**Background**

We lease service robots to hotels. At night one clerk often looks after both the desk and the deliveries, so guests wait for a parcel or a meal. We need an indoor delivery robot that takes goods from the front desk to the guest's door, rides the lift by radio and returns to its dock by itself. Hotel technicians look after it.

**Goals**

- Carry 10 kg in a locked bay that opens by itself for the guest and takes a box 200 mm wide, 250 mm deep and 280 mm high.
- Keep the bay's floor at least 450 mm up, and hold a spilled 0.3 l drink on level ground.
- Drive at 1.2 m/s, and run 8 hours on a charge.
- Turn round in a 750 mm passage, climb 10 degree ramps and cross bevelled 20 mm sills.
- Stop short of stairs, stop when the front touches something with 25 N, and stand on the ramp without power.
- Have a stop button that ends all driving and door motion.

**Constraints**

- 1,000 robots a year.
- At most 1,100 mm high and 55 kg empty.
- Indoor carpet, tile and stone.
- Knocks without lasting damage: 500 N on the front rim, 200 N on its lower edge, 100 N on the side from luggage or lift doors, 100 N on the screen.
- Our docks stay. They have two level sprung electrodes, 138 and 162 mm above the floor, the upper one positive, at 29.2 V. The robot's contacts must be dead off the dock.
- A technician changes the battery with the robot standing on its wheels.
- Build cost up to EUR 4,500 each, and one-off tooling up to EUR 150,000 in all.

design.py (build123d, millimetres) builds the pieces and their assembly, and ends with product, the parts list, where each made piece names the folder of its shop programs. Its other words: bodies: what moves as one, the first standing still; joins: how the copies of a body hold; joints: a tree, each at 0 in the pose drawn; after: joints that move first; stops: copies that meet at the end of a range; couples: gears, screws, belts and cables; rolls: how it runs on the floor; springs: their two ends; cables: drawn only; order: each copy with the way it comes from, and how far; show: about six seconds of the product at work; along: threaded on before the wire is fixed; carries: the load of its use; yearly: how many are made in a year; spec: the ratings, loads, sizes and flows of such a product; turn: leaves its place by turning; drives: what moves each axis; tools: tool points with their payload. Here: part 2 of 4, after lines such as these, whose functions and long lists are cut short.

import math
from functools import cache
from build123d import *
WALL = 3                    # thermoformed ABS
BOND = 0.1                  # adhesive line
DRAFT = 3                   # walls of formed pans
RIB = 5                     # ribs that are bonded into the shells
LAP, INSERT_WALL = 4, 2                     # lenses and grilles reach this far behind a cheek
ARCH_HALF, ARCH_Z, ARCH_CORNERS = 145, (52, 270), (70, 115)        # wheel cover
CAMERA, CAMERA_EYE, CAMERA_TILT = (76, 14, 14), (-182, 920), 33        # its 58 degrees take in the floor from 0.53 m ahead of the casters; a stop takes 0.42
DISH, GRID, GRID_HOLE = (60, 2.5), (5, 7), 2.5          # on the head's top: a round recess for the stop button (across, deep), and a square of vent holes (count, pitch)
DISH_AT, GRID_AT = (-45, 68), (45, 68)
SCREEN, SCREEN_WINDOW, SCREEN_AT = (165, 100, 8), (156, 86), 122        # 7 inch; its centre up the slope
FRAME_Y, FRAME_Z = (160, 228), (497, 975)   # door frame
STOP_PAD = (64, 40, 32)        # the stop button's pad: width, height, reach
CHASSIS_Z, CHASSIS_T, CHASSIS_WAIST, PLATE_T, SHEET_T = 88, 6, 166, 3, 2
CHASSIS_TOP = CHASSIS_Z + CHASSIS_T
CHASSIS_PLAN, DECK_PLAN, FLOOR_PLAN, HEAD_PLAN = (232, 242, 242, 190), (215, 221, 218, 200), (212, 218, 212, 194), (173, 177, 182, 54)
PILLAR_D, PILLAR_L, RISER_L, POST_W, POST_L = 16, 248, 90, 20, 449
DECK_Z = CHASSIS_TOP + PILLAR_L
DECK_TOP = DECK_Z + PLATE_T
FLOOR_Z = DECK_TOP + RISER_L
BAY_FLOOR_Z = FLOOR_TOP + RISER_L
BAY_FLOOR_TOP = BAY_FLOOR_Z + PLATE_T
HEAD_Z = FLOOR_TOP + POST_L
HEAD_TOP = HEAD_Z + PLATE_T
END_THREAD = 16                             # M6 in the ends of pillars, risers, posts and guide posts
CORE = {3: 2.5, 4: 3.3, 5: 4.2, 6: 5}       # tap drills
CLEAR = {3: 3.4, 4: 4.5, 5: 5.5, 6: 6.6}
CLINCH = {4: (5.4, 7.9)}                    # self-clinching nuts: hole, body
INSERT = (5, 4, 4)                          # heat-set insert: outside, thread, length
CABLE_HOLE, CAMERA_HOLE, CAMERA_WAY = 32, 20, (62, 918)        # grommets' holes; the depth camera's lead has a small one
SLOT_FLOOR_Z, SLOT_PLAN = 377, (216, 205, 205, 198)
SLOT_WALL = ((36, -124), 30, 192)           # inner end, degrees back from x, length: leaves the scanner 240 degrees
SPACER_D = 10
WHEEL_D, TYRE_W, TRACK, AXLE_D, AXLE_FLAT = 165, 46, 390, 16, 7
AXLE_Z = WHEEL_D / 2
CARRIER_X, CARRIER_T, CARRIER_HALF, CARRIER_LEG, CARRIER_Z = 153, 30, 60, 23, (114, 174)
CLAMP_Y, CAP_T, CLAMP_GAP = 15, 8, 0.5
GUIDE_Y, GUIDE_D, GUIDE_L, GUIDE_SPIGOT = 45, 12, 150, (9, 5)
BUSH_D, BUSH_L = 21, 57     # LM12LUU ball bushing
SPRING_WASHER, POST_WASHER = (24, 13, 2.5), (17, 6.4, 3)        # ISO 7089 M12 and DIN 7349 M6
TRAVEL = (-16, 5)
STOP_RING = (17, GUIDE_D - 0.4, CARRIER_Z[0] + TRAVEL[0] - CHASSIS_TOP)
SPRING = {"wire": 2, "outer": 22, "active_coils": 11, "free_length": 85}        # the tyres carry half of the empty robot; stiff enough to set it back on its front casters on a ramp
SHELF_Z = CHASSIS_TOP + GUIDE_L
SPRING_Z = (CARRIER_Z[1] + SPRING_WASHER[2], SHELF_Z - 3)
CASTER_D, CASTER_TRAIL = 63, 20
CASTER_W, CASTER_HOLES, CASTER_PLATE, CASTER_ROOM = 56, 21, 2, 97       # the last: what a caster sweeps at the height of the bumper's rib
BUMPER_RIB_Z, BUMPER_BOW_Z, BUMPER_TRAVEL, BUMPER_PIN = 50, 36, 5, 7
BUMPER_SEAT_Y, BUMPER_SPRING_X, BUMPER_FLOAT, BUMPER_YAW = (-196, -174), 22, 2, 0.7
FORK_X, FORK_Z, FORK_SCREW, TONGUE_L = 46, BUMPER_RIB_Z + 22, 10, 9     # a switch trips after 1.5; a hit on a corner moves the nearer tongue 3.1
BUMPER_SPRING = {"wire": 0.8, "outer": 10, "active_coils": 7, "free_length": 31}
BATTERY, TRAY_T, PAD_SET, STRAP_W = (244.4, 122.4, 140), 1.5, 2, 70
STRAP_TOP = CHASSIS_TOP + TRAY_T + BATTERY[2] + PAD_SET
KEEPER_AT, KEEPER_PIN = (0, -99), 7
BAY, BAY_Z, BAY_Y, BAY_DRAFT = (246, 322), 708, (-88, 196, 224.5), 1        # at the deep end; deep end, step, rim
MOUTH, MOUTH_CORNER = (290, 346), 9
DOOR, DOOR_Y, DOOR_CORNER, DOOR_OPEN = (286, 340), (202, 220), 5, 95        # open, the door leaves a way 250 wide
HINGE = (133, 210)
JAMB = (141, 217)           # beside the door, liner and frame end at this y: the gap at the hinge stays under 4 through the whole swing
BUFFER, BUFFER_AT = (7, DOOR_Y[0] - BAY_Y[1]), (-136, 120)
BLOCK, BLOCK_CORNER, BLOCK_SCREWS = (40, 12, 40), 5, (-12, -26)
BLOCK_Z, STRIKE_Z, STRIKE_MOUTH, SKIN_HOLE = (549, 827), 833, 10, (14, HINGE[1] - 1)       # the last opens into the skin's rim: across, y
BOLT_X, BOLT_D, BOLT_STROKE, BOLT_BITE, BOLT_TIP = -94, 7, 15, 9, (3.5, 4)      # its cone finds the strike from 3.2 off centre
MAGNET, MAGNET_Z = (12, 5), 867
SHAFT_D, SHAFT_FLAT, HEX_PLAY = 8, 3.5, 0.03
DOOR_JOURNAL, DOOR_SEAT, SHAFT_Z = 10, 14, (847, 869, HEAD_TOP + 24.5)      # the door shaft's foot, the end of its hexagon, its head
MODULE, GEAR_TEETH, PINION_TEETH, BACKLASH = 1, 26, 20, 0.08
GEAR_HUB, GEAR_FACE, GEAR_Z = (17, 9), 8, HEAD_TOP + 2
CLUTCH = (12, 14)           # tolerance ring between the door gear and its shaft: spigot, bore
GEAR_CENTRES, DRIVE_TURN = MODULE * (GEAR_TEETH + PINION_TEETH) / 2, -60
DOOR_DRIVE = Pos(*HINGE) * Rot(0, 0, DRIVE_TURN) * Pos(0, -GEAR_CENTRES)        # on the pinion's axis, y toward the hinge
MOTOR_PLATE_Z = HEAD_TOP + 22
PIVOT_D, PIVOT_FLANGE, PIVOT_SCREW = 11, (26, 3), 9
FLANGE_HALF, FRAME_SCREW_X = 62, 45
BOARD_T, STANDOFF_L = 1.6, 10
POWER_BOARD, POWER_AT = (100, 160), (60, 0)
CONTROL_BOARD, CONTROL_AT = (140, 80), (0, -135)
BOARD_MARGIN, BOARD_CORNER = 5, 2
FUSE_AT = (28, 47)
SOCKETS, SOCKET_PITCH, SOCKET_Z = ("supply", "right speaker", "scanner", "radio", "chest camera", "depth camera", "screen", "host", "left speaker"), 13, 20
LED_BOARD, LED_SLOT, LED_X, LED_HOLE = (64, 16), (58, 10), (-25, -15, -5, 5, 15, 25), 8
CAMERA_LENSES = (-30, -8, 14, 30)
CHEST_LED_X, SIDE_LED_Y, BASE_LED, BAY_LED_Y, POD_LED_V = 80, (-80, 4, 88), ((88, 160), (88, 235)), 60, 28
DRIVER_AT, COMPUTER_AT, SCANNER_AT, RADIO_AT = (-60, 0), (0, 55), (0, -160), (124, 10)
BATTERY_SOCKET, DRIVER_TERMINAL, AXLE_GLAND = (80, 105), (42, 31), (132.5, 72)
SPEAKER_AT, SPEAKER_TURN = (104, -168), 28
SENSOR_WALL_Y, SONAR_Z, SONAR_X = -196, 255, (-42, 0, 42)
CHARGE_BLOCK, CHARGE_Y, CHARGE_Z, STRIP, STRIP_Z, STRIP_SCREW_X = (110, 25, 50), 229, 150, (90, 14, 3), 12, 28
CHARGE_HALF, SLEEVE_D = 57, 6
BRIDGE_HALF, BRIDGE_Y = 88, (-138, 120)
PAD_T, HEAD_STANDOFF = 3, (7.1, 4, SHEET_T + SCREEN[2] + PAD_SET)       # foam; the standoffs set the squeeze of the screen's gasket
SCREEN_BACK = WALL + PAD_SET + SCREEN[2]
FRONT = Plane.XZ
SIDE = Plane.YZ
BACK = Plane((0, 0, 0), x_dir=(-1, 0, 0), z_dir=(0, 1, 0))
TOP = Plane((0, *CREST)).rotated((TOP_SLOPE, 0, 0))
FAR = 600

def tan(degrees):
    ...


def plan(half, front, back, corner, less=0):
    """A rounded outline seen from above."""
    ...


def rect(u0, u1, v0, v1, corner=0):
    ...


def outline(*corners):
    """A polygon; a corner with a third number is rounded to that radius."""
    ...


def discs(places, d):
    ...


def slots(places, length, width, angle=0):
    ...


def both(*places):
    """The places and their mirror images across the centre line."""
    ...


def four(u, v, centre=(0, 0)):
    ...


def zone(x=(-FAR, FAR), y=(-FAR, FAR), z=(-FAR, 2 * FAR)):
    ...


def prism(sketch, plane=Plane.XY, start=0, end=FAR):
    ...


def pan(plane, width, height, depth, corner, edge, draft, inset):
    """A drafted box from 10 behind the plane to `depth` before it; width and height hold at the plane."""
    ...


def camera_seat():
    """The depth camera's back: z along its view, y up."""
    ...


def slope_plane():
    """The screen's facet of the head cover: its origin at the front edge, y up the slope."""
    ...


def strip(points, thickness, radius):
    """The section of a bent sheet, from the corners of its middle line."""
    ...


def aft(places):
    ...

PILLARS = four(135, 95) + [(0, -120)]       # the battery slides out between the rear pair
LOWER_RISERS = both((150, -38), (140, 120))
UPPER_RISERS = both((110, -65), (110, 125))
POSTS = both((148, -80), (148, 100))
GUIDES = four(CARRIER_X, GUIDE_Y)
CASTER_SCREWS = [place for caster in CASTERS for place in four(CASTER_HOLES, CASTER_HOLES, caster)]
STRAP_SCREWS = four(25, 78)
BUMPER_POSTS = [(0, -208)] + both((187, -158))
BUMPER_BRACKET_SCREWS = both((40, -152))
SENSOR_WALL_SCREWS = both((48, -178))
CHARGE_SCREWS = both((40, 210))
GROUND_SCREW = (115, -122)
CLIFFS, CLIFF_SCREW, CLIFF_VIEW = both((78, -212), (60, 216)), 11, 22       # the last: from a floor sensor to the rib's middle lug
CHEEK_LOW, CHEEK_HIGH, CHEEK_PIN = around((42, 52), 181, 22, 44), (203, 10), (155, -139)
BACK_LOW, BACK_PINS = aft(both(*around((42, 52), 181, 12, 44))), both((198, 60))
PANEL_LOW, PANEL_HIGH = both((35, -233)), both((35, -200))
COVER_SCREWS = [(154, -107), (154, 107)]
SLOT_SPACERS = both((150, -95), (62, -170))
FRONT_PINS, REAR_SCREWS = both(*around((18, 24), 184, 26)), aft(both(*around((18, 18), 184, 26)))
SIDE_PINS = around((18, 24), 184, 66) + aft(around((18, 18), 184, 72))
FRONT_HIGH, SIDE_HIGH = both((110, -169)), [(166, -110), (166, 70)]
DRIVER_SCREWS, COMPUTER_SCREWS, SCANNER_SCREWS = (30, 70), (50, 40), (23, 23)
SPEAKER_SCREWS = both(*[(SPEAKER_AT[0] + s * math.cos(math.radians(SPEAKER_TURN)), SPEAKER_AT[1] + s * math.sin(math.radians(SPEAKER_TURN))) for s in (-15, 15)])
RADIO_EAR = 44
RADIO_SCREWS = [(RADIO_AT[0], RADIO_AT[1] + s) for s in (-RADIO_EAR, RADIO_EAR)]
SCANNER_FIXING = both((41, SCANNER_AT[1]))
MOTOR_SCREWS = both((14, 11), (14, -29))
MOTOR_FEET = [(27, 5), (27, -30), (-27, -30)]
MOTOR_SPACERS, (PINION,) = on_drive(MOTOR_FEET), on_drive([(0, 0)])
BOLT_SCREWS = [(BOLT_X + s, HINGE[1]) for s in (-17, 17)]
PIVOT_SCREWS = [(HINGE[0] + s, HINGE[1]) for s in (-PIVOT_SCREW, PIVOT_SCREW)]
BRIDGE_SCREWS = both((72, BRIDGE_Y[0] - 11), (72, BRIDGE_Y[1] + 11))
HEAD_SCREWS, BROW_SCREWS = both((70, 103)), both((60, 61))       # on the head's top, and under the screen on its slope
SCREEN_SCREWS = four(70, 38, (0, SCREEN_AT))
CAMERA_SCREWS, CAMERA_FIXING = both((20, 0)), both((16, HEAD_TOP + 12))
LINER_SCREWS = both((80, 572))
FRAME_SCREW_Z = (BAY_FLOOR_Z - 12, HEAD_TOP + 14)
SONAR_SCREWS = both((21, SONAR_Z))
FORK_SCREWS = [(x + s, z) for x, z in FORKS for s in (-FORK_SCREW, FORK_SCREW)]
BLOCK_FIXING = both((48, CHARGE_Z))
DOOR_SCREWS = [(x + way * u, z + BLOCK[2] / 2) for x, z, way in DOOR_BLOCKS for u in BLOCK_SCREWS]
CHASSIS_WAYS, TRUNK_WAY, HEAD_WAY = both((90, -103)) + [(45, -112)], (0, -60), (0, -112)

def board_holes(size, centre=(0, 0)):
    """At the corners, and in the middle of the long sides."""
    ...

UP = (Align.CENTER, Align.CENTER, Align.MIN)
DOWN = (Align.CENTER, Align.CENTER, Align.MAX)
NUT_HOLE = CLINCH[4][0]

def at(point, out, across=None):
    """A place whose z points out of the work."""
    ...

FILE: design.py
def blind_thread(place, d, depth):
    """The room of a blind tapped hole: the thread, and four pitches of core hole beyond it."""
    with BuildPart() as p:
        with Locations(place):
            Cylinder(d / 2, depth, align=DOWN)
            Cylinder(CORE[d] / 2, depth + 4 * round(d - CORE[d], 1), align=DOWN)
    return p.part


def turned(*corners):
    """A solid of revolution about z, from (radius, z) corners."""
    with BuildPart() as p:
        with BuildSketch(Plane.XZ):
            add(outline(*corners))
        revolve(axis=Axis.Z)
    return p.part


def tube(outer, bore, length):
    with BuildPart() as p:
        Cylinder(outer / 2, length, align=UP)
        Cylinder(bore / 2, length, align=UP, mode=Mode.SUBTRACT)
    return p.part


# ---------------------------------------------------------------- frame
def make_chassis():
    with BuildPart() as p:
        with BuildSketch(Plane.XY.offset(CHASSIS_Z)):
            add(plan(*CHASSIS_PLAN))
            for side in (1, -1):
                add(rect(side * CHASSIS_WAIST, side * FAR, -ARCH_HALF - 4, ARCH_HALF + 4, 4), mode=Mode.SUBTRACT)
                add(rect(side * 128, side * FAR, -CARRIER_LEG - 3, CARRIER_LEG + 3, 4), mode=Mode.SUBTRACT)
            add(discs(PILLARS, CLEAR[6]), mode=Mode.SUBTRACT)
            add(discs(GUIDES[:2], GUIDE_SPIGOT[0]), mode=Mode.SUBTRACT)       # reamed: these locate the front posts
            add(discs(GUIDES[2:], GUIDE_SPIGOT[0] + 0.6), mode=Mode.SUBTRACT)       # the carriers set the rear posts, which are tightened after them
            add(discs(CASTER_SCREWS, 5), mode=Mode.SUBTRACT)
            shells = both(*CHEEK_LOW, *COVER_SCREWS) + BACK_LOW + PANEL_LOW
            add(discs(shells + BUMPER_POSTS + aft(BUMPER_POSTS) + BUMPER_BRACKET_SCREWS + SENSOR_WALL_SCREWS + CHARGE_SCREWS + [GROUND_SCREW, KEEPER_AT], 4), mode=Mode.SUBTRACT)
            add(discs(cliff_screws(), 3), mode=Mode.SUBTRACT)
            add(discs(CHASSIS_WAYS, CABLE_HOLE), mode=Mode.SUBTRACT)
        extrude(amount=CHASSIS_T)
    return p.part


def cliff_screws():
    return [(x + s, y) for x, y in CLIFFS for s in (-CLIFF_SCREW, CLIFF_SCREW)]


def make_deck():
    with BuildPart() as p:
        with BuildSketch(Plane.XY.offset(DECK_Z)):
            add(plan(*DECK_PLAN))
            add(discs(PILLARS + LOWER_RISERS, CLEAR[6]), mode=Mode.SUBTRACT)
            add(discs(both(CHEEK_HIGH, CHEEK_PIN) + BACK_PINS + PANEL_HIGH + SLOT_SPACERS + SCANNER_FIXING, NUT_HOLE), mode=Mode.SUBTRACT)
            add(discs(SPEAKER_SCREWS, CLEAR[3]), mode=Mode.SUBTRACT)
            with Locations(SCANNER_AT):
                RectangleRounded(62, 62, 7, mode=Mode.SUBTRACT)
            add(discs([TRUNK_WAY], CABLE_HOLE), mode=Mode.SUBTRACT)
            add(slots([(x, 0) for x in range(30, 100, 12)], 90, 5, 90), mode=Mode.SUBTRACT)       # lets the power board's warm air rise
        extrude(amount=PLATE_T)
    return p.part


def make_scanner_plate():
    """Lies under the deck: with the centre panel off, the scanner is let down on it."""
    with BuildPart() as p:
        with BuildSketch(Plane.XY.offset(DECK_Z - PLATE_T)):
            with Locations(SCANNER_AT):
                RectangleRounded(96, 60, 5)
            add(discs(four(*SCANNER_SCREWS, SCANNER_AT), CLEAR[3]), mode=Mode.SUBTRACT)
            add(discs(SCANNER_FIXING, CLEAR[4]), mode=Mode.SUBTRACT)
            add(slots([SCANNER_AT], 40, 20), mode=Mode.SUBTRACT)
        extrude(amount=PLATE_T)
    return p.part


def make_shelf():
    """Ties the four guide posts, and carries the wheel driver and the power board."""
    with BuildPart() as p:
        with BuildSketch(Plane.XY.offset(SHELF_Z)):
            add(rect(-165, 165, -GUIDE_Y - 15, GUIDE_Y + 15, 10))
            add(rect(-114, 114, -84, 84, 10))
            add(discs(GUIDES, CLEAR[6]), mode=Mode.SUBTRACT)
            add(discs(four(*DRIVER_SCREWS, DRIVER_AT), NUT_HOLE), mode=Mode.SUBTRACT)
            add(discs(board_holes(POWER_BOARD, POWER_AT), 4.2), mode=Mode.SUBTRACT)
        extrude(amount=PLATE_T)
    return p.part


def make_torso_floor():
    with BuildPart() as p:
        with BuildSketch(Plane.XY.offset(FLOOR_Z)):
            add(plan(*FLOOR_PLAN))
            add(discs(LOWER_RISERS + UPPER_RISERS + POSTS, CLEAR[6]), mode=Mode.SUBTRACT)
            add(discs(FRONT_PINS + both(*SIDE_PINS) + REAR_SCREWS, NUT_HOLE), mode=Mode.SUBTRACT)
            add(discs(four(*COMPUTER_SCREWS, COMPUTER_AT), CLEAR[4]), mode=Mode.SUBTRACT)
            add(discs(board_holes(CONTROL_BOARD, CONTROL_AT), 4.2), mode=Mode.SUBTRACT)
            add(discs([TRUNK_WAY], CABLE_HOLE), mode=Mode.SUBTRACT)
        extrude(amount=PLATE_T)
    return p.part


def rear_flange(z, rise):
    """A flange at the back of a plate, against the inside of the door frame."""
    y = FRAME_Y[1] - WALL - PLATE_T / 2
    return prism(strip([(y - 12, z + PLATE_T / 2), (y, z + PLATE_T / 2), (y, z + PLATE_T / 2 + rise)], PLATE_T, PLATE_T), SIDE, -FLANGE_HALF, FLANGE_HALF)


def hinge_end():
    """The end of a plate that reaches into the door frame."""
    return rect(-HINGE[0] - 14, HINGE[0] + 14, 130, FRAME_Y[1] - 5, 4)


def flange_relief():
    y = FRAME_Y[1] - WALL
    with BuildSketch() as s:
        add(rect(-FLANGE_HALF - 1, FLANGE_HALF + 1, y - 8, FAR))
        add(slots(both((FLANGE_HALF + 2, y)), 24, 4, 90))
    return s.sketch


def make_bay_floor():
    wall_y, mid = BAY_Y[0] - WALL - PLATE_T / 2, BAY_FLOOR_Z + PLATE_T / 2
    with BuildPart() as p:
        with BuildSketch(Plane.XY.offset(BAY_FLOOR_Z)):
            add(rect(-134, 134, wall_y + 10, FRAME_Y[0]))
            add(hinge_end())
            add(flange_relief(), mode=Mode.SUBTRACT)
        extrude(amount=PLATE_T)
        add(rear_flange(BAY_FLOOR_Z, -20))
        add(prism(strip([(wall_y + 12, mid), (wall_y, mid), (wall_y, mid + 56)], PLATE_T, PLATE_T), SIDE, -134, 134))
        with BuildSketch(Plane.XY.offset(BAY_FLOOR_Z)):
            add(discs(UPPER_RISERS, CLEAR[6]))
            add(discs([HINGE], PIVOT_D + 0.2))
            add(discs(PIVOT_SCREWS, 3))
            add(rect(-50, 50, -30, 150, 15))
        extrude(amount=PLATE_T, mode=Mode.SUBTRACT)
        add(prism(discs(LINER_SCREWS, NUT_HOLE), FRONT), mode=Mode.SUBTRACT)
        add(prism(discs(both((FRAME_SCREW_X, FRAME_SCREW_Z[0])), NUT_HOLE), BACK), mode=Mode.SUBTRACT)
    return p.part


def make_head_plate():
    with BuildPart() as p:
        with BuildSketch(Plane.XY.offset(HEAD_Z)):
            add(plan(*HEAD_PLAN))
            add(rect(-FAR, FAR, FRAME_Y[0] - 4, FAR), mode=Mode.SUBTRACT)
            add(hinge_end())
            add(flange_relief(), mode=Mode.SUBTRACT)
        extrude(amount=PLATE_T)
        add(rear_flange(HEAD_Z, 24))
        with BuildSketch(Plane.XY.offset(HEAD_Z)):
            add(discs(POSTS, CLEAR[6]))
            add(discs(FRONT_HIGH + both(*SIDE_HIGH) + BRIDGE_SCREWS + MOTOR_SPACERS, NUT_HOLE))
            add(discs(BOLT_SCREWS + RADIO_SCREWS, 3))
            add(discs([HINGE], DOOR_SEAT))
            add(discs([(BOLT_X, HINGE[1])], BOLT_D + 2))
            add(discs([HEAD_WAY], CABLE_HOLE))
        extrude(amount=PLATE_T, mode=Mode.SUBTRACT)
        add(prism(discs(both((FRAME_SCREW_X, FRAME_SCREW_Z[1])), NUT_HOLE), BACK), mode=Mode.SUBTRACT)
    return p.part


def tapped_bar(d, length):
    with BuildPart() as p:
        Cylinder(d / 2, length, align=UP)
        chamfer(p.edges().filter_by(GeomType.CIRCLE), 0.5)
        add(blind_thread(at((0, 0, 0), (0, 0, -1)), 6, END_THREAD), mode=Mode.SUBTRACT)
        add(blind_thread(at((0, 0, length), (0, 0, 1)), 6, END_THREAD), mode=Mode.SUBTRACT)
    return p.part


def make_pillar():
    return tapped_bar(PILLAR_D, PILLAR_L)


def make_riser():
    return tapped_bar(PILLAR_D, RISER_L)


def post_section():
    """The corners of a 20 x 20 profile with four 6 mm T-slots."""
    h = POST_W / 2
    side = [(h, -h), (h, -3.1), (h - 1.8, -3.1), (h - 1.8, -5.5), (h - 3.2, -5.5), (4.2, -2.9), (4.2, 2.9), (h - 3.2, 5.5), (h - 1.8, 5.5), (h - 1.8, 3.1), (h, 3.1)]
    return [(x * c - y * s, x * s + y * c) for c, s in ((1, 0), (0, 1), (-1, 0), (0, -1)) for x, y in side]


def make_post():
    with BuildPart() as p:
        with BuildSketch():
            add(outline(*post_section()))
            Circle(CORE[6] / 2, mode=Mode.SUBTRACT)
        extrude(amount=POST_L)
        with Locations((0, 0, END_THREAD / 2), (0, 0, POST_L - END_THREAD / 2)):
            Cylinder(3, END_THREAD, mode=Mode.SUBTRACT)
    return p.part


def make_slot_spacer():
    return tube(SPACER_D, 5, SLOT_FLOOR_Z - DECK_TOP)


def make_motor_spacer():
    return tube(SPACER_D, 5, MOTOR_PLATE_Z - HEAD_TOP)


def make_slot_surround():
    """The slot's floor, with two walls folded up behind the scanner's field."""
    start, angle, length = SLOT_WALL
    along = Vector(math.cos(math.radians(angle)), math.sin(math.radians(angle)))
    back = Vector(-along.Y, along.X)
    near, far = Vector(start) - back * 8, Vector(start) + along * FAR - back * 8
    with BuildPart() as p:
        with BuildSketch(Plane.XY.offset(SLOT_FLOOR_Z)):
            add(plan(*SLOT_PLAN))
            add(outline((0, -FAR), (FAR, -FAR), (far.X, far.Y), (near.X, near.Y), (0, SCANNER_AT[1])), mode=Mode.INTERSECT)
        extrude(amount=SHEET_T, dir=(0, 0, 1))
        mid = SLOT_FLOOR_Z + SHEET_T / 2
        add(prism(strip([(-9, mid), (0, mid), (0, FLOOR_Z - 9)], SHEET_T, SHEET_T), Plane(start, x_dir=back, z_dir=along), 0, length))
        mirror(about=Plane.YZ)
        with BuildSketch(Plane.XY.offset(SLOT_FLOOR_Z)):
            add(discs([SCANNER_AT], 64))
            add(discs(SLOT_SPACERS, CLEAR[4]))
        extrude(amount=SHEET_T, mode=Mode.SUBTRACT)
    return p.part


def bridge_line():
    """The middle line of the head bridge: foot, leg, the screen's seat, the cover's seat, leg, foot."""
    seat, top = slope_plane().offset(-SCREEN_BACK - SHEET_T / 2), TOP.offset(-WALL - SHEET_T / 2)
    rise, fall = seat.y_dir.Z / seat.y_dir.Y, top.y_dir.Z / top.y_dir.Y
    seat_z, top_z = seat.origin.Z - rise * seat.origin.Y, top.origin.Z - fall * top.origin.Y
    knee, foot, (front, back) = (top_z - seat_z) / (rise - fall), HEAD_TOP + SHEET_T / 2, BRIDGE_Y
    return [(front - 18, foot), (front, foot), (front, seat_z + rise * front), (knee, seat_z + rise * knee), (back, top_z + fall * back), (back, foot), (back + 18, foot)]


def make_head_bridge():
    """Carries the depth camera, the screen and the head cover."""
    with BuildPart() as p:
        with BuildSketch(SIDE):
            add(strip(bridge_line(), SHEET_T, SHEET_T))
        extrude(amount=BRIDGE_HALF, both=True)
        add(prism(discs(BRIDGE_SCREWS, CLEAR[4]), Plane.XY, HEAD_TOP, HEAD_TOP + SHEET_T), mode=Mode.SUBTRACT)
        add(prism(discs(CAMERA_FIXING, NUT_HOLE), FRONT, 130, 150), mode=Mode.SUBTRACT)
        add(prism(discs([CAMERA_WAY], CAMERA_HOLE), FRONT, 130, 150), mode=Mode.SUBTRACT)
        with BuildSketch(slope_plane()):
            add(discs(SCREEN_SCREWS, CLEAR[3]))
            add(discs(BROW_SCREWS, HEAD_STANDOFF[0]))
            add(rect(-50, 50, SCREEN_AT - 30, SCREEN_AT + 30, 8))
        extrude(amount=SCREEN_BACK + 2 * SHEET_T, dir=-slope_plane().z_dir, mode=Mode.SUBTRACT)
        with BuildSketch(TOP):
            add(discs(HEAD_SCREWS, NUT_HOLE))
            add(discs([DISH_AT, GRID_AT], DISH[0] + 6))
        extrude(amount=WALL + 2 * SHEET_T, dir=-TOP.z_dir, mode=Mode.SUBTRACT)
    return p.part


def make_camera_bracket():
    """A Z on the bridge's front leg; its upper flange tilts the depth camera."""
    seat = Plane(camera_seat())
    _, end_y, end_z = seat.from_local_coords((0, 6, -SHEET_T / 2))
    leg, arm = BRIDGE_Y[0] - SHEET_T, CAMERA_FIXING[0][1] + 11
    with BuildPart() as p:
        with BuildSketch(SIDE):
            add(strip([(leg, arm - 17), (leg, arm), (end_y + (end_z - arm) * tan(CAMERA_TILT), arm), (end_y, end_z)], SHEET_T, SHEET_T))
        extrude(amount=CAMERA_SCREWS[0][0] + 7, both=True)
        add(prism(discs(CAMERA_FIXING, CLEAR[4]), FRONT, 130, 150), mode=Mode.SUBTRACT)
        add(prism(discs(CAMERA_SCREWS, CLEAR[3]), seat, -2 * SHEET_T, 1), mode=Mode.SUBTRACT)
    return p.part


def make_screen_gasket():
    """Soft closed-cell foam, 10 kPa at this squeeze; it lies on the glass, round the window."""
    with BuildPart() as p:
        with BuildSketch():
            RectangleRounded(*SCREEN[:2], 3)
            RectangleRounded(SCREEN_WINDOW[0], SCREEN_WINDOW[1] + 3, 4.5, mode=Mode.SUBTRACT)
        extrude(amount=PAD_T)
    return p.part


def angle_bracket(half, wall_y, foot_y, foot_z, end_z):
    """An L of 2 mm sheet: the middle of its wall at wall_y, the middle of its foot at foot_z."""
    with BuildPart() as p:
        with BuildSketch(SIDE):
            add(strip([(foot_y, foot_z), (wall_y, foot_z), (wall_y, end_z)], SHEET_T, SHEET_T))
        extrude(amount=half, both=True)
        for level in (p.edges().filter_by(Axis.Y).filter_by(lambda e: abs(e.center().Z - end_z) < 0.01), p.edges().filter_by(Axis.Z).filter_by(lambda e: abs(e.center().Y - foot_y) < 0.01)):
            fillet(level, 4)
    return p.part


def make_sensor_wall():
    """Stands behind the centre panel with the sonar and the base lights."""
    with BuildPart() as p:
        add(angle_bracket(104, SENSOR_WALL_Y + SHEET_T / 2, SENSOR_WALL_Y + 28, CHASSIS_TOP + SHEET_T / 2, 280))
        add(prism(discs(SENSOR_WALL_SCREWS, CLEAR[4])), mode=Mode.SUBTRACT)
        with BuildSketch(FRONT):
            add(slots(both(*BASE_LED), *LED_SLOT, 90))
            add(discs(SONAR_SCREWS, CLEAR[3]))
            add(rect(-57, 57, 116, 232, 6))
            for side in (1, -1):
                add(rect(side * 66, side * FAR, 0, CHASSIS_TOP + 10, 3))       # the foot stays between the casters' screws
        extrude(amount=FAR, dir=FRONT.z_dir, mode=Mode.SUBTRACT)
    return p.part


def make_bumper_bracket():
    with BuildPart() as p:
        add(angle_bracket(FORK_X + 16, BUMPER_SEAT_Y[1] + SHEET_T / 2, BUMPER_SEAT_Y[1] + 32, CHASSIS_Z - SHEET_T / 2, BUMPER_RIB_Z - 8))
        add(prism(discs(BUMPER_BRACKET_SCREWS, CLEAR[4])), mode=Mode.SUBTRACT)
        with BuildSketch(FRONT):
            add(discs(both((BUMPER_SPRING_X, BUMPER_RIB_Z + RIB / 2)), 7.6))
            add(discs(FORK_SCREWS, CLEAR[3]))
            add(discs(both((FORK_X, FORK_Z - 4)), 7))
        extrude(amount=FAR, dir=FRONT.z_dir, mode=Mode.SUBTRACT)
    return p.part


def make_charge_bracket():
    with BuildPart() as p:
        add(angle_bracket(CHARGE_HALF, CHARGE_Y - SHEET_T / 2, CHARGE_Y - 30, CHASSIS_TOP + TRAY_T + SHEET_T / 2, CHARGE_Z + 30))
        add(prism(discs(CHARGE_SCREWS, CLEAR[4])), mode=Mode.SUBTRACT)
        with BuildSketch(BACK):
            add(discs(BLOCK_FIXING, CLEAR[4]))
            add(rect(-38, 38, CHARGE_Z - 21, CHARGE_Z + 21, 5))
        extrude(amount=FAR, dir=BACK.z_dir, mode=Mode.SUBTRACT)
    return p.part


def make_charge_block():
    with BuildPart() as p:
        Box(*CHARGE_BLOCK, align=(Align.CENTER, Align.MIN, Align.CENTER))
        add(prism(discs(four(STRIP_SCREW_X, STRIP_Z), SLEEVE_D), BACK), mode=Mode.SUBTRACT)
        for x, _ in BLOCK_FIXING:
            add(blind_thread(at((x, 0, 0), (0, -1, 0)), 4, 12), mode=Mode.SUBTRACT)
    return p.part


def make_charge_strip():
    """Meets one of the dock's two level electrodes; countersunk for ISO 10642 M3."""
    with BuildPart() as p:
        with BuildSketch():
            SlotOverall(*STRIP[:2])
        extrude(amount=STRIP[2])
        with Locations(*[(x, 0, STRIP[2]) for x in (-STRIP_SCREW_X, STRIP_SCREW_X)]):
            CounterSinkHole(CLEAR[3] / 2, 3.36, counter_sink_angle=90)
    return p.part


def make_battery_tray():
    """A drawer: its two ends hold the pack across the robot, its fork slides under the keeper, and its tail lies under the charge bracket's screws."""
    x, mid, (_, keeper), r = BATTERY[0] / 2 + 2.5, CHASSIS_TOP + TRAY_T / 2, KEEPER_AT, KEEPER_PIN / 2 + 0.2
    with BuildPart() as p:
        add(prism(strip([(-x, mid + 24), (-x, mid), (x, mid), (x, mid + 24)], TRAY_T, TRAY_T), FRONT, -55, 55))
        with BuildSketch(Plane.XY.offset(CHASSIS_TOP)):
            add(rect(-40, 40, -88, 0, 5))
            add(rect(-CHARGE_HALF, CHARGE_HALF, 0, CHARGE_Y - 3, 5))
            add(rect(-18, 18, keeper - 10, 0, 4))
        extrude(amount=TRAY_T)
        with BuildSketch(Plane.XY.offset(CHASSIS_TOP)):
            add(discs(STRAP_SCREWS, 5))
            add(discs(CHARGE_SCREWS + aft(BUMPER_POSTS[:1]), CLEAR[4]))
            add(slots([(0, keeper - 5)], 10 + 2 * r, 2 * r, 90))
            add(outline((-r, keeper - 3), (r, keeper - 3), (r + 4, keeper - 11), (-r - 4, keeper - 11)))
            add(slots([(0, 175)], 70, 24))       # to pull it by
        extrude(amount=TRAY_T, mode=Mode.SUBTRACT)
    return p.part


def strap_line():
    y, foot, top = BATTERY[1] / 2 + 2.3, CHASSIS_TOP + TRAY_T + SHEET_T / 2, STRAP_TOP + SHEET_T / 2
    return [(-88, foot), (-y, foot), (-y, top), (y, top), (y, foot), (88, foot)]


def make_battery_strap():
    with BuildPart() as p:
        with BuildSketch(SIDE):
            add(strip(strap_line(), SHEET_T, SHEET_T))
        extrude(amount=STRAP_W / 2, both=True)
        add(prism(discs(STRAP_SCREWS, CLEAR[5])), mode=Mode.SUBTRACT)
    return p.part


def make_battery_pad():
    """3 mm foam, which the strap squeezes to 2."""
    with BuildPart() as p:
        with BuildSketch():
            RectangleRounded(STRAP_W - 2, 110, 5)
        extrude(amount=PAD_T)
    return p.part


# ---------------------------------------------------------------- suspension
def carrier_outline():
    """About the axle: a bar for the bushes, and a leg with the axle's seat."""
    low, high, foot = CARRIER_Z[0] - AXLE_Z, CARRIER_Z[1] - AXLE_Z, CLAMP_GAP - AXLE_FLAT
    half = [(CARRIER_LEG, foot), (CARRIER_LEG, low, 6.5), (CARRIER_HALF, low, 2), (CARRIER_HALF, high, 2)]
    with BuildSketch() as s:
        add(outline(*half, *[(-c[0], *c[1:]) for c in half[::-1]]))
        add(slots([(0, -10)], AXLE_D + 20.04, AXLE_D + 0.04, 90), mode=Mode.SUBTRACT)
    return s.sketch


def make_carrier():
    with BuildPart() as p:
        with BuildSketch(SIDE):
            add(carrier_outline())
        extrude(amount=CARRIER_T / 2, both=True)
        with Locations(*[(0, y, CARRIER_Z[1] - AXLE_Z) for y in (-GUIDE_Y, GUIDE_Y)]):
            CounterSinkHole(GUIDE_D / 2 + 0.5, BUSH_D / 2 + 0.5, counter_sink_angle=90)
            Hole(BUSH_D / 2, BUSH_L)
        for y in (-CLAMP_Y, CLAMP_Y):
            add(blind_thread(at((0, y, CLAMP_GAP - AXLE_FLAT), (0, 0, -1)), 6, 15), mode=Mode.SUBTRACT)
    return p.part


def make_axle_cap():
    """Bears on the axle's flat, half a millimetre short of the carrier."""
    with BuildPart() as p:
        with BuildSketch():
            RectangleRounded(CARRIER_T, 2 * CARRIER_LEG + 2, 3)
            add(discs([(0, -CLAMP_Y), (0, CLAMP_Y)], CLEAR[6]), mode=Mode.SUBTRACT)
        extrude(amount=CAP_T)
    return p.part


def make_guide_post():
    """Stands on its shoulder, with a spigot in the chassis."""
    r, spigot, foot = GUIDE_D / 2, GUIDE_SPIGOT[0] / 2 - 0.01, -GUIDE_SPIGOT[1]
    with BuildPart() as p:
        add(turned((0, foot), (spigot - 0.5, foot), (spigot, foot + 0.5), (spigot, 0), (r, 0), (r, GUIDE_L - 0.5), (r - 0.5, GUIDE_L), (0, GUIDE_L)))
        add(blind_thread(at((0, 0, foot), (0, 0, -1)), 6, END_THREAD), mode=Mode.SUBTRACT)
        add(blind_thread(at((0, 0, GUIDE_L), (0, 0, 1)), 6, END_THREAD), mode=Mode.SUBTRACT)
    return p.part


def flanged_profile(bore, d, length, flange_d, flange_t):
    """A bush with its flange below z = 0, and a lead-in at the other end."""
    return [(bore / 2, -flange_t), (flange_d / 2, -flange_t), (flange_d / 2, 0), (d / 2, 0), (d / 2, length - 0.5), (d / 2 - 0.5, length), (bore / 2, length)]


DOOR_BUSH = (DOOR_JOURNAL, DOOR_SEAT + 0.05, PLATE_T, 18, GEAR_Z - HEAD_TOP)
TRAY_KEEPER = (CLEAR[4], KEEPER_PIN, TRAY_T + 0.3, 14, 2)
TERMINAL_SLEEVE = (CLEAR[3], SLEEVE_D - 0.05, CHARGE_BLOCK[1], 9, 1.5)
SPRING_GUIDE_L = SHELF_Z - SPRING_Z[0] - TRAVEL[1] - STOP_RING[2]
BUMPER_POST = (CLEAR[4], BUMPER_PIN, RIB + 0.4, 14, CHASSIS_Z - BUMPER_RIB_Z - RIB - 0.4)


def spring_guide_blank():
    seat, flange = SHELF_Z - SPRING_Z[1], SPRING_WASHER[0] / 2
    return turned((0, 0), (flange, 0), (flange - 0.1, seat), (8.7, seat), (7.7, SPRING_GUIDE_L), (0, SPRING_GUIDE_L))


def make_spring_guide():
    """Seats and guides the spring; its end backs the upper stop ring."""
    with BuildPart() as p:
        add(spring_guide_blank())
        Cone(GUIDE_D / 2 + 1.15, GUIDE_D / 2 + 0.12, SPRING_GUIDE_L, align=UP, mode=Mode.SUBTRACT)
    return p.part


def make_door_bush():
    return turned(*flanged_profile(*DOOR_BUSH))


def make_bumper_post():
    return turned(*flanged_profile(*BUMPER_POST))


def make_tray_keeper():
    return turned(*flanged_profile(*TRAY_KEEPER))


def make_terminal_sleeve():
    """Carries the current and the screw's force from strip to lug; the acetal bears neither."""
    return turned(*flanged_profile(*TERMINAL_SLEEVE))


def make_stop_ring():
    """Stretched over its post; one ends the droop, one the rise."""
    return tube(*STOP_RING)


def make_wheel_spring():
    return tube(SPRING["outer"], SPRING["outer"] - 2 * SPRING["wire"], SPRING_Z[1] - SPRING_Z[0])


def make_bumper_spring():
    return tube(BUMPER_SPRING["outer"], BUMPER_SPRING["outer"] - 2 * BUMPER_SPRING["wire"], BUMPER_SEAT_Y[1] - BUMPER_SEAT_Y[0])


# ---------------------------------------------------------------- bay and door
def bay_plane(y):
    """Across the bay, facing its deep end."""
    return Plane((0, y, BAY_Z), x_dir=FRONT.x_dir, z_dir=FRONT.z_dir)

@cache
def liner_body(inset=0):
    """The bay and its wider mouth; inset counts from the outside."""
    deep, step, rim = BAY_Y
    grow = 2 * (rim - deep) * tan(BAY_DRAFT) + 2 * WALL
    with BuildPart() as p:
        add(pan(bay_plane(rim), BAY[0] + grow, BAY[1] + grow, rim - deep + WALL, 23, 15, BAY_DRAFT, inset))
        add(pan(bay_plane(rim), MOUTH[0] + 2 * WALL, MOUTH[1] + 2 * WALL, rim - step + WALL, MOUTH_CORNER + WALL, 6, BAY_DRAFT, inset))
        fillet(p.faces().filter_by(Plane.XZ).sort_by(Axis.Y)[1].inner_wires()[0].edges(), 0.8 + inset)
    return p.part


def bay_wall(y, side, wall=0):
    """The height of the bay's floor (side -1) or roof (1) at y, inside or `wall` further out."""
    return BAY_Z + side * (BAY[1] / 2 + (y - BAY_Y[0]) * tan(BAY_DRAFT) + wall)


def lamp_slot():
    return slots([(0, BAY_LED_Y)], *LED_SLOT)


def liner_moulding():
    """The tub as it leaves the mould, with the sides of its mouth cut back."""
    with BuildPart() as p:
        add(liner_body())
        add(zone(y=(-FAR, BAY_Y[2])), mode=Mode.INTERSECT)
        add(liner_body(WALL), mode=Mode.SUBTRACT)
        for side in (1, -1):
            add(prism(outline((side * (JAMB[0] + 0.5), JAMB[1]), (side * JAMB[0], FRAME_Y[1]), (side * FAR, FRAME_Y[1]), (side * FAR, JAMB[1])), end=2 * FAR), mode=Mode.SUBTRACT)
    return p.part


def make_liner():
    with BuildPart() as p:
        add(liner_moulding())
        add(prism(discs([HINGE], PIVOT_D + 1), end=2 * FAR), mode=Mode.SUBTRACT)
        add(prism(discs([(BOLT_X, HINGE[1])], BOLT_D + 2), Plane.XY, BAY_Z, 2 * FAR), mode=Mode.SUBTRACT)
        add(prism(lamp_slot(), Plane.XY, BAY_Z, 2 * FAR), mode=Mode.SUBTRACT)
        add(prism(discs(LINER_SCREWS, CLEAR[4]), FRONT), mode=Mode.SUBTRACT)
    return p.part


def make_runner():
    """A wedge that takes up the liner's draft on the bay floor."""
    ends = (BAY_Y[0] + 20, BAY_Y[1] - 15)
    return prism(outline(*[(y, BAY_FLOOR_TOP) for y in ends], *[(y, bay_wall(y, -1, WALL + BOND / 2)) for y in ends[::-1]]), SIDE, -RIB / 2, RIB / 2)


@cache
def tray_body(inset=0):
    """Upside down: the rim on z = 0."""
    return pan(Plane.XY, 222, 256, 14, 24, 7, 10, inset)


def make_spill_tray():
    with BuildPart() as p:
        add(tray_body())
        add(zone(z=(0, FAR)), mode=Mode.INTERSECT)
        add(tray_body(INSERT_WALL), mode=Mode.SUBTRACT)
    return p.part


@cache
def door_body(inset=0):
    """Its upright edges are rounded about the hinge's axis, and leave no gap that opens and shuts."""
    radius, back, face = DOOR_Y[1] - HINGE[1] - inset, DOOR_Y[0] - 10, DOOR_Y[1] - inset
    sides = [(HINGE[0] + radius / math.cos(math.radians(DRAFT)) + (HINGE[1] - y) * tan(DRAFT), y) for y in (back, face)]
    ends = [(y, DOOR[1] / 2 - inset - (y - DOOR_Y[0] - SHEET_T) * tan(DRAFT)) for y in (back - 1, face + 1)]
    with BuildPart() as p:
        with BuildSketch():
            add(outline(*both(sides[0])[::-1], *[(*corner, radius) for corner in both(sides[1])]))
        extrude(amount=2 * FAR, dir=(0, 0, 1))
        add(prism(outline(*[(y, BAY_Z - v) for y, v in ends], *[(y, BAY_Z + v) for y, v in ends[::-1]]), SIDE, -FAR, FAR), mode=Mode.INTERSECT)
        fillet([e for e in p.edges() if abs(e.center().Z - BAY_Z) > DOOR[1] / 4 and e.center().Y > back + 1], DOOR_CORNER - inset)
    return p.part


def make_door_skin():
    with BuildPart() as p:
        add(door_body())
        add(zone(y=(DOOR_Y[0] + SHEET_T + BOND, FAR)), mode=Mode.INTERSECT)
        add(door_body(WALL), mode=Mode.SUBTRACT)
        add(prism(discs([(HINGE[0], SKIN_HOLE[1])], SKIN_HOLE[0]), end=2 * FAR), mode=Mode.SUBTRACT)
        add(prism(discs([(BOLT_X, SKIN_HOLE[1])], SKIN_HOLE[0]), Plane.XY, BAY_Z, 2 * FAR), mode=Mode.SUBTRACT)
    return p.part


def make_door_plate():
    with BuildPart() as p:
        with BuildSketch(FRONT.offset(-DOOR_Y[0] - SHEET_T)):
            with Locations((0, BAY_Z)):
                RectangleRounded(*DOOR, DOOR_CORNER)
            add(discs(DOOR_SCREWS, CLEAR[4]), mode=Mode.SUBTRACT)
        extrude(amount=SHEET_T)
    return p.part


@cache
def door_block():
    """The bore's place is its origin."""
    with BuildPart() as p:
        with BuildSketch():
            add(rect(BLOCK[1] / 2 - BLOCK[0], BLOCK[1] / 2, -BLOCK[1] / 2, BLOCK[1] / 2, BLOCK_CORNER))
        extrude(amount=BLOCK[2])
        add(prism(discs([(x, BLOCK[2] / 2) for x in BLOCK_SCREWS], 4), FRONT, -BLOCK[1], BLOCK[1]), mode=Mode.SUBTRACT)
    return p.part


def make_door_block():
    """Runs on the pivot, which enters from below, or takes the bolt from above."""
    with BuildPart() as p:
        add(door_block())
        for place, mouth in ((at((0, 0, BLOCK[2]), (0, 0, 1)), STRIKE_MOUTH), (at((0, 0, 0), (0, 0, -1)), SHAFT_D + 1)):
            with Locations(place):
                CounterSinkHole(SHAFT_D / 2 + 0.05, mouth / 2, counter_sink_angle=90)
    return p.part


def make_drive_block():
    """Takes the door shaft's hexagon."""
    with BuildPart() as p:
        add(door_block())
        with BuildSketch():
            RegularPolygon((SHAFT_D + HEX_PLAY) / 2, 6, major_radius=False)
        extrude(amount=BLOCK[2], mode=Mode.SUBTRACT)
    return p.part


JOURNAL_D = SHAFT_D - 0.06
SHAFT_L, SHAFT_HEX = SHAFT_Z[2] - SHAFT_Z[0], SHAFT_Z[1] - SHAFT_Z[0]


def shaft_profile():
    """From its foot: lower journal, collar, the clutch's spigot, upper journal."""
    journal, collar, spigot = DOOR_JOURNAL / 2 - 0.025, GEAR_HUB[0] / 2, CLUTCH[0] / 2
    low, middle, high = (GEAR_Z - SHAFT_Z[0] + more for more in (0, GEAR_HUB[1], GEAR_HUB[1] + GEAR_FACE))
    return [(journal - 1.5, 0), (journal, 1.5), (journal, low), (collar, low), (collar, middle), (spigot, middle), (spigot, high - 0.5), (spigot - 0.5, high),
            (journal, high), (journal, SHAFT_L - 0.5), (journal - 0.5, SHAFT_L)]


def shaft_hexagon():
    with BuildSketch() as s:
        RegularPolygon(SHAFT_D / 2, 6, major_radius=False)
    return s.sketch


def make_door_shaft():
    """Its collar stands on the lower bush, and the upper bush keeps it down."""
    with BuildPart() as p:
        add(turned((0, 0), *shaft_profile(), (0, SHAFT_L)))
        with BuildSketch():
            Circle(DOOR_JOURNAL)
            add(shaft_hexagon(), mode=Mode.SUBTRACT)
        extrude(amount=SHAFT_HEX, mode=Mode.SUBTRACT)
    return p.part


def pivot_profile():
    flange, seat = PIVOT_FLANGE, BLOCK_Z[0] - BAY_FLOOR_Z
    return [(0, -flange[1]), (flange[0] / 2, -flange[1]), (flange[0] / 2, 0), (PIVOT_D / 2, 0), (PIVOT_D / 2, seat), (SHAFT_D / 2, seat),
            (SHAFT_D / 2, seat + 15), (SHAFT_D / 2 - 1, seat + 16), (0, seat + 16)]


def make_door_pivot():
    """Its shoulder carries the door."""
    with BuildPart() as p:
        add(turned(*pivot_profile()))
        with Locations(*both((PIVOT_SCREW, 0))):
            Hole(CLEAR[3] / 2)
    return p.part


def spur_gear(teeth):
    """Involute teeth of 20 degrees, at the height of a hub; a tooth lies on +x."""
    pitch = MODULE * teeth / 2
    base, root, tip = pitch * math.cos(math.radians(20)), pitch - 1.25 * MODULE, pitch + MODULE

    def flank(radius, side, turn):
        pressure = math.acos(min(base / radius, 1))
        half = (math.pi * MODULE / 2 - BACKLASH) / (2 * pitch) + tan(20) - math.radians(20) - math.tan(pressure) + pressure
        return radius * math.cos(turn + side * half), radius * math.sin(turn + side * half)

    radii = [base + (tip - base) * k / 4 for k in range(5)]
    step = 2 * math.pi / teeth
    with BuildPart() as p:
        with BuildSketch(Plane.XY.offset(GEAR_HUB[1])):
            with BuildLine():
                for turn in (k * step for k in range(teeth)):
                    for side in (-1, 1):
                        Line(flank(root, side, turn), flank(base, side, turn))
                        Spline(*[flank(r, side, turn) for r in radii])
                    RadiusArc(flank(tip, -1, turn), flank(tip, 1, turn), -tip)
                    RadiusArc(flank(root, 1, turn), flank(root, -1, turn + step), -root)
            make_face()
        extrude(amount=GEAR_FACE, dir=(0, 0, 1))
    return p.part


def on_hub(part):
    """The part over a hub with an M4 set screw on +x."""
    with BuildPart() as p:
        add(part)
        Cylinder(GEAR_HUB[0] / 2, GEAR_HUB[1], align=UP)
        Hole(SHAFT_D / 2)
        add(prism(discs([(0, GEAR_HUB[1] / 2)], 4), SIDE), mode=Mode.SUBTRACT)
    return p.part


def make_door_gear():
    """It slips on its tolerance ring at 6 N m, 22 N at the door's edge, so that a hand can't strip the worm."""
    with BuildPart() as p:
        add(spur_gear(GEAR_TEETH))
        Hole(CLUTCH[1] / 2)
    return p.part


def make_pinion():
    return on_hub(spur_gear(PINION_TEETH))


def make_motor_plate():
    """About the pinion. Two reamed holes, for the gearmotor's boss and the door shaft's upper bush, set the gears' centres."""
    with BuildPart() as p:
        with BuildSketch(Plane.XY.offset(MOTOR_PLATE_Z)):
            add(outline((34, -37, 5), (34, 12, 5), (9, 35, 8), (-7.4, 35, 8), (-34, -11, 5), (-34, -37, 5)))
            add(discs(MOTOR_FEET + MOTOR_SCREWS, CLEAR[4]), mode=Mode.SUBTRACT)
            add(discs([(0, 0), (0, GEAR_CENTRES)], DOOR_SEAT), mode=Mode.SUBTRACT)
        extrude(amount=PLATE_T, dir=(0, 0, 1))
    return p.part


# ---------------------------------------------------------------- circuit boards, bare
def board(size, holes=True):
    with BuildPart() as p:
        with BuildSketch():
            RectangleRounded(*size, BOARD_CORNER)
            if holes:
                add(discs(board_holes(size), 3.2), mode=Mode.SUBTRACT)
        extrude(amount=BOARD_T)
    return p.part


def make_power_board():
    with BuildPart() as p:
        add(board(POWER_BOARD))
        with Locations(FUSE_AT):
            Hole(1.2)       # for the main fuse holder's peg
    return p.part


def make_control_board():
    return board(CONTROL_BOARD)


def make_led_board():
    return board(LED_BOARD, holes=False)


def boxed(size, corner, holes=(), d=3, depth=8):
    """A case that stands on z = 0, with tapped holes in its underside."""
    with BuildPart() as p:
        with BuildSketch():
            RectangleRounded(*size[:2], corner)
        extrude(amount=size[2])
        if holes:
            add(prism(discs(holes, d), end=depth), mode=Mode.SUBTRACT)
    return p.part


def tapped(holes, d=3, depth=8):
    return [{"male": False, "d": d, "pitch": {3: 0.5, 4: 0.7}[d], "from": [x, y, 0], "to": [x, y, depth]} for x, y in holes]


def make_hub_stator():
    """Axle, winding and spring brake; the axle's flat faces down."""
    inner = CARRIER_X - CARRIER_T / 2 - 2 - TRACK / 2
    with BuildPart() as p:
        with BuildSketch():
            add(outline((inner, 0), (inner, AXLE_D / 2 - 0.5), (inner + 0.5, AXLE_D / 2), (-15, AXLE_D / 2), (-15, 14), (-12, 14), (-12, 56), (12, 56), (12, 14), (15, 14), (15, AXLE_D / 2),
                        (20, AXLE_D / 2), (20, 0)))
        revolve(axis=Axis.X)
        add(zone(x=(-FAR, -TYRE_W / 2 - 3), z=(-FAR, -AXLE_FLAT)), mode=Mode.SUBTRACT)
        add(zone((inner - 7, inner + 1), (-5, 5), (AXLE_GLAND[1] - AXLE_Z, 5)))       # the lead's elbow
    return p.part


def make_hub_rotor():
    """Magnet ring, side covers with their bearings, and the tyre."""
    half, bore = TYRE_W / 2, AXLE_D / 2 + 0.03
    with BuildPart() as p:
        with BuildSketch():
            add(outline((-half, bore), (-half, 22), (-half + 3, 26), (-half + 3, 60), (-half, 62), (-half, WHEEL_D / 2, 12), (half, WHEEL_D / 2, 12), (half, 62), (half - 2, 60), (half, 24),
                        (half, 0), (20.5, 0), (20.5, bore), (15.04, bore), (15.04, 57), (-15.04, 57), (-15.04, bore)))
        revolve(axis=Axis.X)
    return p.part


def make_caster_plate():
    top = CHASSIS_Z - CASTER_PLATE
    with BuildPart() as p:
        with BuildSketch(Plane.XY.offset(top)):
            RectangleRounded(CASTER_W, CASTER_W, 6)
            add(discs(four(CASTER_HOLES, CASTER_HOLES), CLEAR[5]), mode=Mode.SUBTRACT)
        extrude(amount=CASTER_PLATE)
        add(turned((0, top), (22, top), (22, 78), (5, 78), (5, 73.9), (8, 73.9), (8, 71), (0, 71)))
    return p.part


def make_caster_fork():
    axle = (CASTER_TRAIL, CASTER_D / 2)
    with BuildPart() as p:
        add(turned((5.04, 77.96), (23, 77.96), (23, 70), (12, 70), (12, 73.94), (5.04, 73.94)))
        leg = outline((-16, 71), (16, 71), (axle[0] + 10, axle[1] + 6), (axle[0] + 9, axle[1] - 9, 7), (axle[0] - 9, axle[1] - 9, 7))
        add(prism(leg, SIDE, 12.05, 14.5))
        add(prism(leg, SIDE, -14.5, -12.05))
        add(prism(discs([axle], 8), SIDE, -16, 16))
    return p.part


def make_caster_wheel():
    with BuildPart() as p:
        with BuildSketch():
            add(outline((-12, 4.04), (12, 4.04), (12, 10), (11, 11), (11, CASTER_D / 2, 6), (-11, CASTER_D / 2, 6), (-11, 11), (-12, 10)))
        revolve(axis=Axis.X)
    return p.part


def make_battery():
    with BuildPart() as p:
        add(boxed(BATTERY, 6))
        with Locations((BATTERY_SOCKET[0], BATTERY[1] / 2, BATTERY_SOCKET[1])):
            Box(34, 8, 16)      # keyed power and CAN sockets
    return p.part


def make_wheel_driver():
    with BuildPart() as p:
        add(boxed((97, 150, 22), 3, four(*DRIVER_SCREWS), CLEAR[4], 22))
        for y in (-70, 70):
            with Locations((0, y, 3)):
                Box(97, 12, 20, align=UP, mode=Mode.SUBTRACT)
        with Locations(*[(x, 0, 22) for x in range(-30, 31, 10)]):
            Box(2, 110, 9, align=UP)
        with Locations(*[(side * DRIVER_TERMINAL[0], 0, DRIVER_TERMINAL[1]) for side in (1, -1)]):
            Box(10, 100, 9, align=DOWN)       # plug-in terminals
    return p.part


def make_computer():
    with BuildPart() as p:
        add(boxed((130, 110, 44), 5, four(*COMPUTER_SCREWS), 4))
        with Locations((0, 0, 44)):
            Cylinder(32, 4, align=DOWN, mode=Mode.SUBTRACT)     # fan
            Cylinder(12, 4, align=DOWN)
        with Locations((0, -55, SOCKET_Z)), GridLocations(SOCKET_PITCH, 0, len(SOCKETS), 1):
            Box(10, 8, 8, mode=Mode.SUBTRACT)
    return p.part


def make_scanner():
    with BuildPart() as p:
        add(boxed((60, 60, 28), 6, four(*SCANNER_SCREWS)))
        add(turned((0, 28), (29, 28), (29, 38), (26, 58), (24, 64, 2), (0, 64)))
    return p.part


def make_depth_camera():
    """Its back on z = 0."""
    with BuildPart() as p:
        add(boxed(CAMERA, 3, CAMERA_SCREWS, depth=5))
        add(prism(discs([(x, 0) for x in CAMERA_LENSES], 6), start=CAMERA[2] - 0.5), mode=Mode.SUBTRACT)
    return p.part


def make_chest_camera():
    """The board's front on z = 0, the lens toward +z."""
    with BuildPart() as p:
        Box(32, 32, 6, align=DOWN)
        add(turned((0, 0), (6.9, 0), (6.9, 9.5), (5, 9.5), (4, 8.5), (0, 10)))
    return p.part


def make_screen():
    return boxed(SCREEN, 3, [(x, y - SCREEN_AT) for x, y in SCREEN_SCREWS], depth=5)


def make_sonar():
    """Three sealed transducers on one case."""
    with BuildPart() as p:
        add(boxed((110, 24, 16), 3, both((SONAR_SCREWS[0][0], 0))))
        for x in SONAR_X:
            with Locations((x, 0, 16)):
                Cylinder(8, 17 - abs(x) / 14, align=UP)
    return p.part


def make_pod_sensor():
    with BuildPart() as p:
        add(boxed((56, 24, 22), 4))
        add(prism(discs([(0, 13)], 12), SIDE, -31, 31))
    return p.part


def make_cliff_sensor():
    """Hangs by two ears from z = 0, and looks along +z."""
    with BuildPart() as p:
        add(boxed((15, 13, 14), 2))
        add(prism(slots([(0, 0)], 2 * CLIFF_SCREW + 8, 8), end=2))
        add(prism(discs(both((CLIFF_SCREW, 0)), CLEAR[3])), mode=Mode.SUBTRACT)
        Cylinder(4, 17, align=UP)
    return p.part


def make_fork_switch():
    """Its back on z = 0; the bumper's tongue runs into the fork at y = -19.5."""
    drop = BUMPER_RIB_Z + RIB / 2 - FORK_Z
    with BuildPart() as p:
        add(boxed((28, 12, 6), 2, both((FORK_SCREW, 0)), depth=6))
        add(prism(rect(-6, 6, drop - 8, 0), end=14))
        add(prism(rect(-7, 7, drop - 4, drop + 4), start=5), mode=Mode.SUBTRACT)
    return p.part


def make_speaker():
    """Hangs from z = 0 and sounds toward +y."""
    with BuildPart() as p:
        add(boxed((48, 28, 50), 3, both((15, 0))))
        add(prism(discs([(0, 26)], 38), BACK, 11, 15), mode=Mode.SUBTRACT)
    return p.part


def make_radio():
    with BuildPart() as p:
        add(boxed((76, 56, 22), 3))
        add(prism(rect(-49, 49, -8, 8, 3), end=2))
        add(prism(discs(both((RADIO_EAR, 0)), CLEAR[3])), mode=Mode.SUBTRACT)
        add(prism(discs([(-26, 16), (0, 16), (26, 16)], 9), start=22, end=66))       # three stub antennas, which stand beside the bridge under the plastic cover
    return p.part


def make_gearmotor():
    """5840 worm gearmotor: its mounting face on z = 0, the motor toward -y."""
    with BuildPart() as p:
        add(prism(rect(-20, 20, -38, 20, 4), end=36))
        add(prism(discs([(0, 18)], 31), FRONT, 38, 105))
        Cylinder(DOOR_SEAT / 2 - 0.02, 2.5, align=DOWN)
        add(prism(discs(MOTOR_SCREWS, 4), end=8), mode=Mode.SUBTRACT)
        add(prism(discs([(0, 0)], SHAFT_D + 0.06), start=-3, end=12), mode=Mode.SUBTRACT)
        add(prism(discs([(0, 0)], 30), start=12, end=22), mode=Mode.SUBTRACT)
    return p.part


def make_gearmotor_shaft():
    low = GEAR_Z - MOTOR_PLATE_Z - PLATE_T
    with BuildPart() as p:
        add(turned((0, low), (JOURNAL_D / 2 - 0.5, low), (JOURNAL_D / 2, low + 0.5), (JOURNAL_D / 2, 12.04), (14, 12.04), (14, 21.96), (0, 21.96)))
        add(zone(x=(-FAR, -SHAFT_FLAT), z=(-FAR, -6)), mode=Mode.SUBTRACT)
    return p.part


def make_solenoid():
    with BuildPart() as p:
        add(boxed((24, 18, 32 + BOLT_STROKE), 2))
        add(prism(rect(-22, 22, -9, 9, 3), end=2))
        add(prism(discs([(x - BOLT_X, 0) for x, _ in BOLT_SCREWS], CLEAR[3])), mode=Mode.SUBTRACT)
        add(prism(discs([(0, 0)], BOLT_D + 0.08), end=20), mode=Mode.SUBTRACT)
        add(prism(discs([(0, 0)], 12.1), start=20, end=28 + BOLT_STROKE), mode=Mode.SUBTRACT)
    return p.part


def make_bolt():
    tip = STRIKE_Z + BLOCK[2] - BOLT_BITE - HEAD_TOP
    return turned((0, tip), (BOLT_TIP[0] / 2, tip), (BOLT_D / 2, tip + BOLT_TIP[1]), (BOLT_D / 2, 20), (6, 20), (6, 28), (0, 28))


def make_door_switch():
    """Its reed lies along y, as the magnet's axis does."""
    return boxed((12, 28, 7), 2)


def make_door_magnet():
    return prism(discs([(0, 0)], MAGNET[0]), end=MAGNET[1])


def make_clutch_ring():
    return tube(CLUTCH[1] + 0.04, CLUTCH[0] - 0.04, GEAR_FACE)


def make_stop_button():
    """The panel's face on z = 0; the contacts lie behind the thread."""
    width, height, reach = STOP_PAD
    with BuildPart() as p:
        with BuildSketch(Plane.XY.offset(reach - 12)):
            RectangleRounded(width, height, 9)
        extrude(amount=12, taper=DRAFT)
        fillet(p.edges().group_by(Axis.Z)[-1], 5)
        add(turned((0, -37), (10, -37), (10, -14), (11, -14), (11, 0), (14.5, 0), (14.5, 12), (9, 13), (9, reach - 10), (0, reach - 10)))
    return p.part


def make_stop_nut():
    return turned((11, -WALL), (15, -WALL), (15, -9), (11, -9))


def make_power_button():
    return turned((0, -26), (8, -26), (8, 0), (9, 0), (9, 1), (8, 1.8), (6, 1.8), (6, 1.2), (0, 1.2))


def make_button_nut():
    with BuildPart() as p:
        with BuildSketch():
            RegularPolygon(9.5, 6, major_radius=False)
            Circle(8, mode=Mode.SUBTRACT)
        extrude(amount=3)
    return p.part


def grommet(plate, hole=CABLE_HOLE):
    r = hole / 2
    return turned((r - 3, -2), (r + 0.5, -2), (r + 1.5, 0), (r, 0), (r, plate), (r + 2.5, plate), (r + 2.5, plate + 2), (r - 3, plate + 2))


HEADS = {"ISO4762": {4: (7, 4, 3), 5: (8.5, 5, 4), 6: (10, 6, 5)}, "ISO7380": {3: (5.7, 1.65, 2), 4: (7.6, 2.2, 2.5), 5: (9.5, 2.75, 3)}}


@cache
def screw(name):
    """By its standard's name: the face that bears on z = 0, the shank toward -z."""
    standard, size = name.split()
    d, length = map(int, size[1:].split("x"))
    shank = [(0, -length), (d * 0.39, -length), (d / 2, -length + d * 0.12)]
    if standard == "ISO4026":
        head, top, key = [(d / 2, 0), (0, 0)], 0, d / 2
    elif standard == "ISO10642":
        head, top, key = [(d / 2, -0.62 * d), (1.12 * d, 0), (0, 0)], 0, d / 2 + 0.5
    else:
        across, top, key = HEADS[standard][d]
        crown = [(across / 2, top - 0.4), (across / 2 - 0.4, top)] if standard == "ISO4762" else [(across / 2, 0.3), (across * 0.42, top * 0.6), (across * 0.26, top)]
        head = [(d / 2, 0), (across / 2, 0), *crown, (0, top)]
    with BuildPart() as p:
        add(turned(*shank, *head))
        with BuildSketch(Plane.XY.offset(top)):
            RegularPolygon(key / 2, 6, major_radius=False)
        extrude(amount=-0.4 * d, mode=Mode.SUBTRACT)
    return p.part


LOCK_NUTS = {3: (5.5, 2.4, 4), 5: (8, 4.7, 6.2)}        # across flats, hexagon's height, height


def lock_nut(d):
    across, low, high = LOCK_NUTS[d]
    with BuildPart() as p:
        with BuildSketch():
            RegularPolygon(across / 2, 6, major_radius=False)
            Circle(d / 2, mode=Mode.SUBTRACT)
        extrude(amount=low)
        add(turned((d / 2, low), (0.47 * across, low), (0.4 * across, high), (d / 2, high)))
    return p.part


def make_stud():
    return turned((0, 0), (2.5, 0), (2.5, 11.4), (1.9, 12), (0, 12))


def make_insert():
    outer, thread, length = INSERT
    return turned((thread / 2, 0), (outer / 2, 0), (outer / 2, -length), (thread / 2, -length))


def make_door_buffer():
    d, height = BUFFER
    return turned((0, 0), (d / 2, 0), (0.42 * d, -height), (0, -height))


def make_vent_patch():
    return prism(discs([(0, 0)], DISH[0] - 8), end=0.3)


def clinch_nut(d):
    hole, body = CLINCH[d]
    return turned((d / 2, -0.9), (hole / 2, -0.9), (hole / 2, 0), (body / 2, 0), (body / 2, 2), (d / 2, 2))


# ================================================================ where everything stands
ABOVE, BELOW, AHEAD, BEHIND, LEFT, RIGHT = (0, 0, 1), (0, 0, -1), (0, -1, 0), (0, 1, 0), (1, 0, 0), (-1, 0, 0)
SIDES = [Location(), Rot(0, 0, 180)]                        # left, right
X = (1, 0, 0)


def level(places, z, out=ABOVE):
    return [at((x, y, z), out, X) for x, y in places]


def upright(places, y, out):
    return [at((x, y, z), out, X) for x, z in places]


def across(z):
    """Turns a flat left-hand piece at height z over to the right."""
    return Pos(0, 0, z) * Rot(0, 180, 0) * Pos(0, 0, -z)


def door_block_place(x, z, way):
    return Pos(x, HINGE[1], z) * Rot(0, 0, 0 if way > 0 else 180)


SLOPE = slope_plane()
SCREEN_PLACE = SLOPE.location * Pos(0, SCREEN_AT, -SCREEN_BACK)
CAMERA_PLACE, RADIO_PLACE = camera_seat(), Pos(*RADIO_AT, HEAD_TOP) * Rot(0, 0, -90)
GEAR_PLACES = [DOOR_DRIVE * Pos(0, y, GEAR_Z) * Rot(0, 0, 180) for y in (GEAR_CENTRES, 0)]
MOTOR_PLACE = DOOR_DRIVE * Pos(0, 0, MOTOR_PLATE_Z + PLATE_T)
SPEAKER_PLACES = [Pos(side * SPEAKER_AT[0], SPEAKER_AT[1], DECK_Z) * Rot(0, 0, side * SPEAKER_TURN) * Rot(180, 0, 0) for side in (1, -1)]
BACKS = WALL + BOND / 2 + BOARD_T                           # an LED board's back, behind a shell's outside
